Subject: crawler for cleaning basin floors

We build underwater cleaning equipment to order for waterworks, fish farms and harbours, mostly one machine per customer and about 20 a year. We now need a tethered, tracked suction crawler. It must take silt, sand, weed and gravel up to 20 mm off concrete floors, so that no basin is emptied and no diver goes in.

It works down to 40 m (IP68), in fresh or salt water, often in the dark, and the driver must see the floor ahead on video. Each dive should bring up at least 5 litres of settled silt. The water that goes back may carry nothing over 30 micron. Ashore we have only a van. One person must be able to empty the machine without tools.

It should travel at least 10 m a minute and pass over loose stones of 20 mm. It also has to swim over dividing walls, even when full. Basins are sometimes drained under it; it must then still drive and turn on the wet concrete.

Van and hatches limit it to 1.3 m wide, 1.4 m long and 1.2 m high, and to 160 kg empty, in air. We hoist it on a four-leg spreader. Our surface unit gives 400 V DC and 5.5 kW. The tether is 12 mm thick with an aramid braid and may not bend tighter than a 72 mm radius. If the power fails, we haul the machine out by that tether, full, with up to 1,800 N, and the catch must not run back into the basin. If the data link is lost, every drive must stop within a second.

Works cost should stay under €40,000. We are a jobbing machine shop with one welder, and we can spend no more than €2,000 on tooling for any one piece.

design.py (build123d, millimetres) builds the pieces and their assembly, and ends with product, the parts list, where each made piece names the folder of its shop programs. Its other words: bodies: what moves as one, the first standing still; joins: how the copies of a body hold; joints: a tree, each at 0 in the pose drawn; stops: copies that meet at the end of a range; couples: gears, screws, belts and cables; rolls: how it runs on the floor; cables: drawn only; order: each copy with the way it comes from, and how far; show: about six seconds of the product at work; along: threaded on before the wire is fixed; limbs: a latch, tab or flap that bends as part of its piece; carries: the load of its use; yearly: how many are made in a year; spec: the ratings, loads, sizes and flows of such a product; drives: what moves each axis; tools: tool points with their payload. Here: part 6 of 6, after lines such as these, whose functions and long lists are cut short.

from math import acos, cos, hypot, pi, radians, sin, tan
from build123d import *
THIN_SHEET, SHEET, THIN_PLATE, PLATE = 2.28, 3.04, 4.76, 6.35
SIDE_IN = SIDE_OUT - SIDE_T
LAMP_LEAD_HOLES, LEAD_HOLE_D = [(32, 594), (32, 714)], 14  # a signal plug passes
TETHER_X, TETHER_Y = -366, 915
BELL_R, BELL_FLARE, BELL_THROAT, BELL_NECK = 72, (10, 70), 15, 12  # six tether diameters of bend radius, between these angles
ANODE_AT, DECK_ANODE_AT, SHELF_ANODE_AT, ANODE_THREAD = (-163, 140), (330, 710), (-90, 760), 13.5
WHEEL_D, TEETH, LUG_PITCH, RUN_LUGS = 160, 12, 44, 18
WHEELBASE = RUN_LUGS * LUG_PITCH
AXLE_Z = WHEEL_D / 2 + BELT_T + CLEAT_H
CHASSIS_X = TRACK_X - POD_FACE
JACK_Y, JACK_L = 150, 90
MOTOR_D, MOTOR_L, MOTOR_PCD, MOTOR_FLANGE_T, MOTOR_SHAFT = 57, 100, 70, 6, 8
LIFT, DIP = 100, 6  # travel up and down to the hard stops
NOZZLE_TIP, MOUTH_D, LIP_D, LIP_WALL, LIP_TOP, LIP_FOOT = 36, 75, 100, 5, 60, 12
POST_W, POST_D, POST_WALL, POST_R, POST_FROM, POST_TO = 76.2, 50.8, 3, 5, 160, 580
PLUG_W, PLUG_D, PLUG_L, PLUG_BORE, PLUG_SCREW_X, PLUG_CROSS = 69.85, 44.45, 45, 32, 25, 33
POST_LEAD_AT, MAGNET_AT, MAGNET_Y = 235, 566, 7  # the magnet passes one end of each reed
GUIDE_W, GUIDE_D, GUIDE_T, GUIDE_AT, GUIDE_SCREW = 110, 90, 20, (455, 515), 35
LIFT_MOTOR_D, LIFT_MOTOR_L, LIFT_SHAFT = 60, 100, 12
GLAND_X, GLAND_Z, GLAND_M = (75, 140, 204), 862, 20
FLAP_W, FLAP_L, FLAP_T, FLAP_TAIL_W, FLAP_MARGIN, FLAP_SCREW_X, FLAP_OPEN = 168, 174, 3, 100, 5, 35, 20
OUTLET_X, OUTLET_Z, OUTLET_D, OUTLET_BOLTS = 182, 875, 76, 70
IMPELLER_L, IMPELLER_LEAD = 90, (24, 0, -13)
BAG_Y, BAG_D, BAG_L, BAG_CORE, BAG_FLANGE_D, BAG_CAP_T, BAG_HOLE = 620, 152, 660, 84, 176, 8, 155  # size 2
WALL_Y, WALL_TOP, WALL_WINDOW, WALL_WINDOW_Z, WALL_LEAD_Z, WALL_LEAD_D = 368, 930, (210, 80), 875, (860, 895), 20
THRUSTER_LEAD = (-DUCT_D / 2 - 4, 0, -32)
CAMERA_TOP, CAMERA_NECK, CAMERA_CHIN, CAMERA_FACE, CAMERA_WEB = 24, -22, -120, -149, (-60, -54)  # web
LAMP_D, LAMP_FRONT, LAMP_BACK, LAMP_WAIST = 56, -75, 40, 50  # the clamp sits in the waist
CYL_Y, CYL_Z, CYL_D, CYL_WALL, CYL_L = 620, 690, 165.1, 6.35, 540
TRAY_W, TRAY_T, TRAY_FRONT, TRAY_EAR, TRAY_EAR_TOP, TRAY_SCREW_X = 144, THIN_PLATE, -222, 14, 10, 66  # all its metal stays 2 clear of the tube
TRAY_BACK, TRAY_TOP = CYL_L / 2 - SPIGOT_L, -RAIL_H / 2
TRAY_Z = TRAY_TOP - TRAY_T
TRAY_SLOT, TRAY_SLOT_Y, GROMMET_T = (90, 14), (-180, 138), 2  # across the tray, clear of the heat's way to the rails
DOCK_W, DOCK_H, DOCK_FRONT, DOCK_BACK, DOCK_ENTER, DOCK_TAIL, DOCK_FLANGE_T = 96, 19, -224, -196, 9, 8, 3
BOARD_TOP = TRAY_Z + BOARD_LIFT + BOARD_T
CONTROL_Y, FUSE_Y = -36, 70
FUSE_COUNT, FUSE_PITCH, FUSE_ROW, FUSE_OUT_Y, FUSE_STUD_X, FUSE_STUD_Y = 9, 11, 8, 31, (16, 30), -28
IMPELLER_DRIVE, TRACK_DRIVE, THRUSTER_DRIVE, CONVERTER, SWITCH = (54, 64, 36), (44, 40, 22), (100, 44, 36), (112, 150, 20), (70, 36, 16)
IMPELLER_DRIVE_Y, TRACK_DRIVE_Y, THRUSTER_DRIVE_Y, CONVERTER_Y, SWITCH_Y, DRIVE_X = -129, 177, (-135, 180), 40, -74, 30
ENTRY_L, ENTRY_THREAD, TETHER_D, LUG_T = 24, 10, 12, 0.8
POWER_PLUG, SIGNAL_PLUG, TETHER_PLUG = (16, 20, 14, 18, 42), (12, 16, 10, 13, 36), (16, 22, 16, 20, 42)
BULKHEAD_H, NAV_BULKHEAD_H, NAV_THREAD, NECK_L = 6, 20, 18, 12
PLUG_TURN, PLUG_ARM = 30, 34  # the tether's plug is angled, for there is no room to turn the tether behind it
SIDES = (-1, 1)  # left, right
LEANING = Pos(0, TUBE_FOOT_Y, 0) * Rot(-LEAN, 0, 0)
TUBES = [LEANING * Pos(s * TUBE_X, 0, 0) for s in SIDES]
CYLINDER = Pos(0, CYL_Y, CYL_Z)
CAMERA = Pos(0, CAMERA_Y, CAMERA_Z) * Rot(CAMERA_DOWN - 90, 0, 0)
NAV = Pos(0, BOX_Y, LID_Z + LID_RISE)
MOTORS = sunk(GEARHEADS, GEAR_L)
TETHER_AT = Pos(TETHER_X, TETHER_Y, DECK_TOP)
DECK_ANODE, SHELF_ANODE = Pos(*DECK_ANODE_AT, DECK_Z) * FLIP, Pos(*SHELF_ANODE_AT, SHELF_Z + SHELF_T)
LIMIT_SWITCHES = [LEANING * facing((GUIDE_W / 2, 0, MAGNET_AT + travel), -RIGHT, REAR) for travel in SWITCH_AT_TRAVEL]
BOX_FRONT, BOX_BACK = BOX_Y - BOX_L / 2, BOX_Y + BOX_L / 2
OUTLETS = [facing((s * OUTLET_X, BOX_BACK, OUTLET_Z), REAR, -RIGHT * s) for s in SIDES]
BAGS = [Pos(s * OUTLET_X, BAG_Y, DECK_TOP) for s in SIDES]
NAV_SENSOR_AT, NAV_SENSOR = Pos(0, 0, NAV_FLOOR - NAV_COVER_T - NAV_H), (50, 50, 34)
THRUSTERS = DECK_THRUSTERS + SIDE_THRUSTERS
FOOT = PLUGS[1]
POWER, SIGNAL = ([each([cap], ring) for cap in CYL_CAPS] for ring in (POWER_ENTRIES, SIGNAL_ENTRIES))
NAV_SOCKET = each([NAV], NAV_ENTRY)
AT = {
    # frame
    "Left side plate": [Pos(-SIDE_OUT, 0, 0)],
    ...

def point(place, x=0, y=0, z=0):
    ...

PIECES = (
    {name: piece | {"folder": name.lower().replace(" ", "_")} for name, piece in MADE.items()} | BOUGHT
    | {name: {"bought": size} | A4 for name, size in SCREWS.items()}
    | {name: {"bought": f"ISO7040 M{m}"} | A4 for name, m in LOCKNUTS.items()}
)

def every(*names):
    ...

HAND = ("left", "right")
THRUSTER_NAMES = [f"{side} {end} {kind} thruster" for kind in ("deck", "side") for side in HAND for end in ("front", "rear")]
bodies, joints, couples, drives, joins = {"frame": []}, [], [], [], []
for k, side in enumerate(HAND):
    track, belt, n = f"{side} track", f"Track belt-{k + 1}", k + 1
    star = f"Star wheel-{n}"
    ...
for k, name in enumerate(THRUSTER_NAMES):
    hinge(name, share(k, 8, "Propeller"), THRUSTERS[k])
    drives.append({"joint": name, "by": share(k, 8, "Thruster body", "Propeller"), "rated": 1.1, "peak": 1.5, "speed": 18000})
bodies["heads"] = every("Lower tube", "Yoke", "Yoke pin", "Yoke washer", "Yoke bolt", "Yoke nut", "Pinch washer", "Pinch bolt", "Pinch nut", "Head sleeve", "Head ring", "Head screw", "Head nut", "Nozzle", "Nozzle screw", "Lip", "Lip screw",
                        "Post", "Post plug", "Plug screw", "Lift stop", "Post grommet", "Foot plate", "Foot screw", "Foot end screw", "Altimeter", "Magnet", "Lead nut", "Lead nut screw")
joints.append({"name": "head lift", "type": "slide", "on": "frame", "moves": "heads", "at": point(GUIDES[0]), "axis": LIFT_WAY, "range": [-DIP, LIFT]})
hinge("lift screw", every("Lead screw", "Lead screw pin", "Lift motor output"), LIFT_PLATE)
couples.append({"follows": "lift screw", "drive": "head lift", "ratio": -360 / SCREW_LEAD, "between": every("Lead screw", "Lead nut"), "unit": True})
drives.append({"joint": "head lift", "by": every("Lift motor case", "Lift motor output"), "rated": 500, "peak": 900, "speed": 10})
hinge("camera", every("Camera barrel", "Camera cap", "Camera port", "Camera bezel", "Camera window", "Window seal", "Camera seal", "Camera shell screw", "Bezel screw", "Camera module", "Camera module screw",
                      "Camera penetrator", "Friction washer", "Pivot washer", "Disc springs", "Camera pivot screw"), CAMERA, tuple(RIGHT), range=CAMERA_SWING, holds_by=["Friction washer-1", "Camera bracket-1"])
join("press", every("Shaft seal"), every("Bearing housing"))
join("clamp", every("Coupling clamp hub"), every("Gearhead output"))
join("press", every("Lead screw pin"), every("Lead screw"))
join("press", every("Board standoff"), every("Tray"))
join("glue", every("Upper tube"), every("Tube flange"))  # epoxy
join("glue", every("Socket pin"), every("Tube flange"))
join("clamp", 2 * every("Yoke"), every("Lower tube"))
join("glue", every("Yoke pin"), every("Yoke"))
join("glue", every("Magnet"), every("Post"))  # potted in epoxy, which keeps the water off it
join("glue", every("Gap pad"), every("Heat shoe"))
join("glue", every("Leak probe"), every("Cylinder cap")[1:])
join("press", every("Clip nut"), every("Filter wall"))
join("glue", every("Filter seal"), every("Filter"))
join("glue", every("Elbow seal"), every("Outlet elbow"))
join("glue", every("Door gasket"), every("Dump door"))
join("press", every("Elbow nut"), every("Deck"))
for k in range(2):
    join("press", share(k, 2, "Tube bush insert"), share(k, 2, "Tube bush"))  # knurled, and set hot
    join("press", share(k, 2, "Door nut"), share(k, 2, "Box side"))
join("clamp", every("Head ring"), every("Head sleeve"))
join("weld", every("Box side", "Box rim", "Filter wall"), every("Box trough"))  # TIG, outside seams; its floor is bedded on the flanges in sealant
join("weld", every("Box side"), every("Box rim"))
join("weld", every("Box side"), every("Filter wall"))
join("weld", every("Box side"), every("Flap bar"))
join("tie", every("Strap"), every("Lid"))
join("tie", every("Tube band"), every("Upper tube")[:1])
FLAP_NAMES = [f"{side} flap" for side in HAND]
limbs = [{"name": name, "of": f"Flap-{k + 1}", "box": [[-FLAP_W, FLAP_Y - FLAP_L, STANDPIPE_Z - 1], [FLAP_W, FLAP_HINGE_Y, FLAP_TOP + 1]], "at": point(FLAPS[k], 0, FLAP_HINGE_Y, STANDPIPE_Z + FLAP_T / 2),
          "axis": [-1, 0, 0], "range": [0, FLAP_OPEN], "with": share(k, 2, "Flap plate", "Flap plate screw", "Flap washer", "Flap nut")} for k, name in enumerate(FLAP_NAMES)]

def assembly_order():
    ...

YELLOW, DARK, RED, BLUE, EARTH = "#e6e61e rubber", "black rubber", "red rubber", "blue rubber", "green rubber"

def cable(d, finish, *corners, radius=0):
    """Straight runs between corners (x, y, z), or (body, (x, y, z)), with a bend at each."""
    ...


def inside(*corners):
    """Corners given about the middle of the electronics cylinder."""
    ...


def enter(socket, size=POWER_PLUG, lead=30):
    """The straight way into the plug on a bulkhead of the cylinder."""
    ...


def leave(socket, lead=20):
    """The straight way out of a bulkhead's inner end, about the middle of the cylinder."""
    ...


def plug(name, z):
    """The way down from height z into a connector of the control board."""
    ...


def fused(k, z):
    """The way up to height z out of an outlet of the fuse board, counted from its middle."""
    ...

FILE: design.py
def outside_cables():
    out, (front, rear) = [], POWER
    lead = lambda j, along: point(THRUSTERS[j], THRUSTER_LEAD[0] - along, 0, THRUSTER_LEAD[2])
    for k, s in enumerate(SIDES):
        for j, turn, socket in ((2 * k, 245, front[4 + 3 * k]), (2 * k + 1, 965, rear[3 * k])):
            out.append(cable(7, DARK, lead(j, 0), lead(j, 26), (s * 276, lead(j, 0)[1] + 20, 735), (s * 268, turn, socket.position.Z + 6), *enter(socket, lead=36)))
        j = 4 + 2 * k
        out.append(cable(7, DARK, lead(j, 0), lead(j, 38), (s * 408, 240, 262), (s * 380, 240, 540), (s * 100, 240, 625), *enter(front[5 + k], lead=45)))
        out.append(cable(7, DARK, lead(j + 1, 0), lead(j + 1, 38), (s * 240, 880, 262), (s * 200, 900, 560), (s * 130, 975, 668), *enter(rear[7 - 3 * k], lead=34)))
        pod = AT["Pod penetrator"][k]
        out.append(cable(8, DARK, point(MOTORS[k], z=-MOTOR_L), point(pod, z=ENTRY_L + 35), (s * 8, WHEELBASE, 400), (s * 8, 992, 520), *enter(rear[1 + k], lead=44)))
        x, z, socket = GLAND_X[k + 1], WALL_LEAD_Z[k], front[3 - k]
        in_box = [point(OUTLETS[k], *IMPELLER_LEAD), (s * 90, BOX_BACK + IMPELLER_LEAD[2], OUTLET_Z), (0, BOX_BACK + IMPELLER_LEAD[2], z), (0, WALL_Y + 8, z), (0, 280, z), (0, 84, 880 + 17 * k), (x, 84, GLAND_Z)]
        sweep = [[(140, -12, 862), (90, -26, 822), (-55, -26, 762)], [(204, -12, 862), (95, -26, 812), (-55, -26, 752)]][k]
        drop = [(-175, -24, 792 - 10 * k), (-305, -18, 796 - 10 * k), (-385 + 8 * k, 10, 730 - 7 * k), (-422 + 10 * k, 36, 640), (-418 + 10 * k, 60, 560), (-412 + 10 * k, 170, 535), (-350 + 26 * k, 240, socket.position.Z)]
        out.append(cable(9, YELLOW, *in_box, (x, 54, GLAND_Z), (x, 20, GLAND_Z), *sweep, *drop, *enter(socket, lead=45), radius=120))
        lamp, name, (y, z), x = AT["Lamp"][k], f"{HAND[k]} lamp", LAMP_LEAD_HOLES[k], (-382, 408)[k]
        loop = [(s * 545, y, z + 25), (s * 480, y, z)] if k == 0 else [(s * 520, y, z - 45), (s * 475, y, z)]
        out.append(cable(5, DARK, (name, point(lamp, z=LAMP_BACK + 14)), (name, point(lamp, z=LAMP_BACK + 56)), *loop, (x + 18 * s, y, z), (x, y, z), (x, 150, 600 + 110 * k), (s * 400, 272, CYL_Z), *enter(SIGNAL[0][2 - 2 * k], SIGNAL_PLUG, 26), radius=60))
        switch, x = LIMIT_SWITCHES[k], 70 + 6 * k
        out.append(cable(4, DARK, point(switch, 12, 0, 3), point(switch, 70, 0, 3), (x, 300, 564), (x, 900, 564), (x - 14, 974 - 10 * k, 600), *enter(SIGNAL[1][2 * k], SIGNAL_PLUG, 32 - 10 * k)))
        out.append(cable(3, DARK, (s * (SIDE_IN - 16), *ANODE_AT), (s * (CHASSIS_X - 12), *ANODE_AT), (s * (CHASSIS_X - 12), JACK_Y - 30, AXLE_Z + 10), (s * (CHASSIS_X - 2), JACK_Y - 5, AXLE_Z + 10)))  # bonds the anode to a screw of the jack bar
    motor, leaning = AT["Lift motor case"][0], lambda *at: point(LEANING, *at)
    out.append(cable(7, DARK, point(motor, 0, LIFT_MOTOR_D / 2 + 12, LIFT_MOTOR_L - 40), point(motor, 0, 70, LIFT_MOTOR_L - 40), *enter(front[1])))
    out.append(cable(6, DARK, ("heads", point(FOOT, z=PLATE - 10)), ("heads", leaning(0, 0, POST_LEAD_AT)), ("heads", leaning(0, 110, POST_LEAD_AT)), (0, 210, 260), (0, 215, 420), (0, 300, 564), (0, 964, 564), *enter(SIGNAL[1][3], SIGNAL_PLUG, 22), radius=18))
    x, nav = GLAND_X[0], NAV_SOCKET[0]
    out.append(cable(4, DARK, point(NAV * NAV_SENSOR_AT, -NAV_SENSOR[0] / 2, 0, 26), point(nav, z=-NAV_THREAD)))
    out.append(cable(6, DARK, *[point(nav, z=NAV_BULKHEAD_H + SIGNAL_PLUG[4] + z) for z in (0, 19)], (-168, 305, 945), (-50, 305, 915), (-45, 130, 905), (-20, 76, 845), (x, 73, GLAND_Z), (x, 54, GLAND_Z), (x, -4, GLAND_Z), (x - 8, -6, 765), (x - 8, 215, 745),
                     *enter(SIGNAL[0][1], SIGNAL_PLUG)))
    out.append(cable(5, DARK, ("camera", point(CAMERA, z=CAMERA_WEB[0])), ("camera", point(CAMERA, z=CAMERA_TOP + 30)), (-12, -40, 625), (-44, 30, 640), (-44, 190, 635), *enter(SIGNAL[0][3], SIGNAL_PLUG, 50)))
    out.append(cable(TETHER_D, YELLOW, *[point(AT["Tether plug"][0], x, 0, PLUG_TURN) for x in (PLUG_ARM, 111)], (-302, 921, 604), (TETHER_X, TETHER_Y, 668), (TETHER_X, TETHER_Y, 825), (TETHER_X + 55, TETHER_Y, 1080), radius=90))
    screw, anode = min(AT["Cylinder screw"][4:], key=lambda place: place.position.X + place.position.Z), SHELF_ANODE.position
    out.append(cable(3, DARK, (anode.X - 15, anode.Y, 598), (-130, anode.Y, 598), (-130, screw.position.Y, 598), point(screw, z=25), point(screw, z=2)))  # bonds the cylinder to the shelf's anode
    at, low = GUIDE_AT[0] + GUIDE_T / 2, POST_FROM + PLUG_CROSS
    out.append(cable(3, DARK, leaning(GUIDE_W / 2 + 5, GUIDE_SCREW, at), leaning(72, GUIDE_SCREW, at), leaning(72, 120, at - 40), ("heads", leaning(PLUG_SCREW_X, 110, low + 20)), ("heads", leaning(PLUG_SCREW_X, 70, low)),
                     ("heads", leaning(PLUG_SCREW_X, POST_D / 2 + 2, low))))  # bonds the post to a cheek
    return out


def inside_cables():
    (front, rear), (front_slot, rear_slot) = POWER, TRAY_SLOT_Y
    ends = lambda y, size: [y + s * size[1] / 2 for s in SIDES]
    impeller, track, converter = ends(IMPELLER_DRIVE_Y, IMPELLER_DRIVE), ends(TRACK_DRIVE_Y, TRACK_DRIVE), ends(CONVERTER_Y, CONVERTER)
    fore, aft = (ends(y, THRUSTER_DRIVE) for y in THRUSTER_DRIVE_Y)
    tail, lug, switch = -TRAY_BACK - DOCK_TAIL, TRAY_BACK - 2.4, TRAY_Z - SWITCH[2]
    over = lambda x: [(x, DOCK_BACK, 8), (x, DOCK_BACK + 10, 8), (x, DOCK_BACK + 24, 32), (x, impeller[1] - 4, 32)]  # from the dock, over the impeller drives
    runs = [(6, RED, *leave(rear[6], 35), (-19, aft[1] + 10, -60), (-19, 100, -60), (-19, 100, TRAY_Z - CONVERTER[2])),  # 400 V, which passes no edge
            (3, EARTH, *leave(rear[6]), (-10, TRAY_BACK + 4, 0), (0, lug, 32), (0, lug, TRAY_SCREW_X - 16)),
            (3, EARTH, *over(-46), (-46, 0, 52), (-30, 180, 50), (0, lug, 30), (0, lug, TRAY_SCREW_X - 16)),
            (3, EARTH, (0, -lug, DOCK_H / 2), (0, -lug, TRAY_SCREW_X - 16)),
            (5, BLUE, *leave(rear[6], 10), (-10, 238, -46), (-8, aft[1] + 10, -60), (-8, SWITCH_Y + 8, -60), (-8, SWITCH_Y + 8, switch)),  # Ethernet
            (4, BLUE, (0, DOCK_BACK, -4), (0, front_slot, -4), (0, front_slot, -60), (0, fore[1], -60), (0, SWITCH_Y - 8, -60), (0, SWITCH_Y - 8, switch)),  # camera
            (4, BLUE, (20, SWITCH_Y, switch), (20, SWITCH_Y, -48), (4, rear_slot, -48), (4, rear_slot, 56), *plug("link", 56)),  # 12 V and serial link
            (3, BLUE, *leave(SIGNAL[1][1]), (6, 215, 26), (0, 120, 64), *plug("depth", 64)),
            (3, BLUE, *leave(SIGNAL[1][3]), (-5, 222, 6), (-24, 130, 57), *plug("altimeter", 57)),
            (2, BLUE, point(CYLINDER.inverse() * AT["Leak probe"][0], 0, -4, 2), (0, 222, 16), (-52, 150, 38), *plug("leak", 38)),
            (3, BLUE, *over(0), *plug("attitude", 32)),
            (4, RED, *over(9), *plug("lift", 32)),
            (3, BLUE, *over(46), *plug("lift encoder", 32)),
            (4, RED, *fused(0, 30), *plug("supply", 30)),
            (3, BLUE, (-8, impeller[0], 0), (-8, front_slot, 0), (-8, front_slot, -30), (-8, fore[0], -30)),  # CAN and enable, on to the thruster drives
            (3, BLUE, (-12, track[1], 0), (-12, 220, 0), (-12, 220, -30), (-12, aft[1], -30))]
    for socket in front[1:] + SIGNAL[0]:  # the front cap's pigtails
        start, turn = leave(socket, 9)
        runs.append((4, DARK, start, turn, (0.9 * start[0], tail, min(max(start[2], -6), 6))))
    for k, (side, s) in enumerate(zip(HAND, SIDES)):
        for x, stud in zip((17, 25), FUSE_STUD_X):  # 48 V
            runs.append((6, (RED, DARK)[k], (s * x, converter[1], -34), (s * x, rear_slot, -34), (s * x, rear_slot, 26), *[(s * stud, FUSE_Y - FUSE_STUD_Y, z) for z in (26, BOARD_TOP + 8)]))
        runs += [(5, DARK, (s * x, DOCK_BACK, -2), (s * x, front_slot, -2), (s * x, front_slot, -36), (s * x, fore[0], -36)) for x in (15, 22)]  # front thrusters
        runs += [(5, DARK, *leave(rear[3 * k]), (s * 36, 226, -34), (s * 36, aft[1], -34)),  # rear thrusters
                 (5, DARK, *leave(rear[7 - 3 * k]), (s * 45, 222, -26), (s * 45, aft[1], -26)),
                 (6, DARK, *leave(rear[1 + k]), (s * DRIVE_X, 218, 0), (s * DRIVE_X, track[1], 0)),
                 (7, DARK, (s * DRIVE_X, DOCK_BACK, 4), (s * DRIVE_X, impeller[0], 4)),
                 (3, DARK, *over(s * 4.5), *plug(f"{side} lamp", 32)),
                 (3, BLUE, *leave(SIGNAL[1][2 * k]), (s * 14, 215, 20), (s * 9, 120, 62), *plug(f"{side} limit", 62)),
                 (6, RED, *fused(s, 50), (s * 22, 7, 50), (s * 22, -110, 50), (s * 38, front_slot, 50), (s * 38, front_slot, -36), (s * 38, fore[0], -36)),
                 (6, RED, *fused(2 * s, 42), (s * 34, rear_slot, 42), (s * 34, rear_slot, -36), (s * 34, aft[0], -36)),
                 (6, RED, *fused(3 * s, 42), (s * 40, -10, 42), (s * 40, -110, 42), (s * 40, -110, TRAY_TOP + IMPELLER_DRIVE[2])),
                 (4, RED, *fused(4 * s, 32), (s * 44, 120, 32), (s * 42, 144, 2), (s * 42, track[0], 2)),
                 (3, BLUE, *plug(f"{side} impeller", 18)[::-1], (s * 52, -85, 18), (s * 52, impeller[1], 18)),  # CAN and enable
                 (3, BLUE, *plug(f"{side} track", 24)[::-1], (s * 53, 10, 26), (s * 53, 130, 26), (s * 48, 146, 2), (s * 48, track[0], 2))]
    return [cable(d, finish, *inside(*corners)) for d, finish, *corners in runs]


TRAVEL = TEETH * LUG_PITCH  # one turn of the sprockets
SUCTION = ("left impeller", "right impeller")

product = {
    "name": "Tracked underwater suction crawler",
    "yearly": 20,
    "pieces": PIECES,
    "bodies": bodies,
    "joins": joins,
    "joints": joints,
    "stops": [{"joint": "head lift", "at": LIFT, "between": ["Yoke-1", "Left cheek-1"]}, {"joint": "head lift", "at": -DIP, "between": ["Lift stop-1", "Anchor guide-1"]}],
    "couples": couples,
    "limbs": limbs,
    "drives": drives,
    "rolls": {"along": [0, -1, 0], "wheels": []},
    "tools": [{"on": f"Nozzle-{k + 1}", "at": point(TUBES[k], z=LIP_FOOT), "payload_kg": 11} for k in range(2)],  # a tube choked with wet silt
    "carries": [{"on": ["Box trough-1"], "newtons": 350}, {"on": every("Filter bag"), "newtons": 240}],  # catch and water, as it breaks the surface
    "cables": outside_cables() + inside_cables(),
    "order": assembly_order(),
    "show": [
        {"move": {"head lift": LIFT, "camera": -35, "left lamp": -40, "right lamp": -40}, "seconds": 1.2},
        {"move": {"roll": TRAVEL, "left track": 360, "right track": 360} | dict.fromkeys(THRUSTER_NAMES, 1440), "seconds": 2.2, "steady": True},
        {"move": {"head lift": 0, "camera": 0, "left lamp": 0, "right lamp": 0}, "seconds": 1.2},
        {"light": True, "move": dict.fromkeys(SUCTION, 540) | dict.fromkeys(FLAP_NAMES, FLAP_OPEN), "seconds": 0.5},
        {"light": True, "move": {"roll": 1.5 * TRAVEL, "left track": 540, "right track": 540} | dict.fromkeys(SUCTION, 2700), "seconds": 2, "steady": True},
    ],
    "spec": {
        "grams": 125000,
        "volts": 400,
        "watts": 5500,
        "ip": 68,
        # Hauled out by its tether after a loss of power, with its catch and the water in the box: the line runs through its centre of mass
        "loads": [{"on": "Tether bell-1", "newtons": 1800, "way": [-0.49, 0.65, 0.58], "at": point(TETHER_AT, z=BELL_R * tan(radians(55 / 2)))}],
        "flows": [{"of": "water", "in": point(TUBES[k], z=LIP_FOOT + 8), "out": point(BAGS[k], z=-BAG_CAP_T / 2), "open": {flap: FLAP_OPEN}} for k, flap in enumerate(FLAP_NAMES)],
    },
}
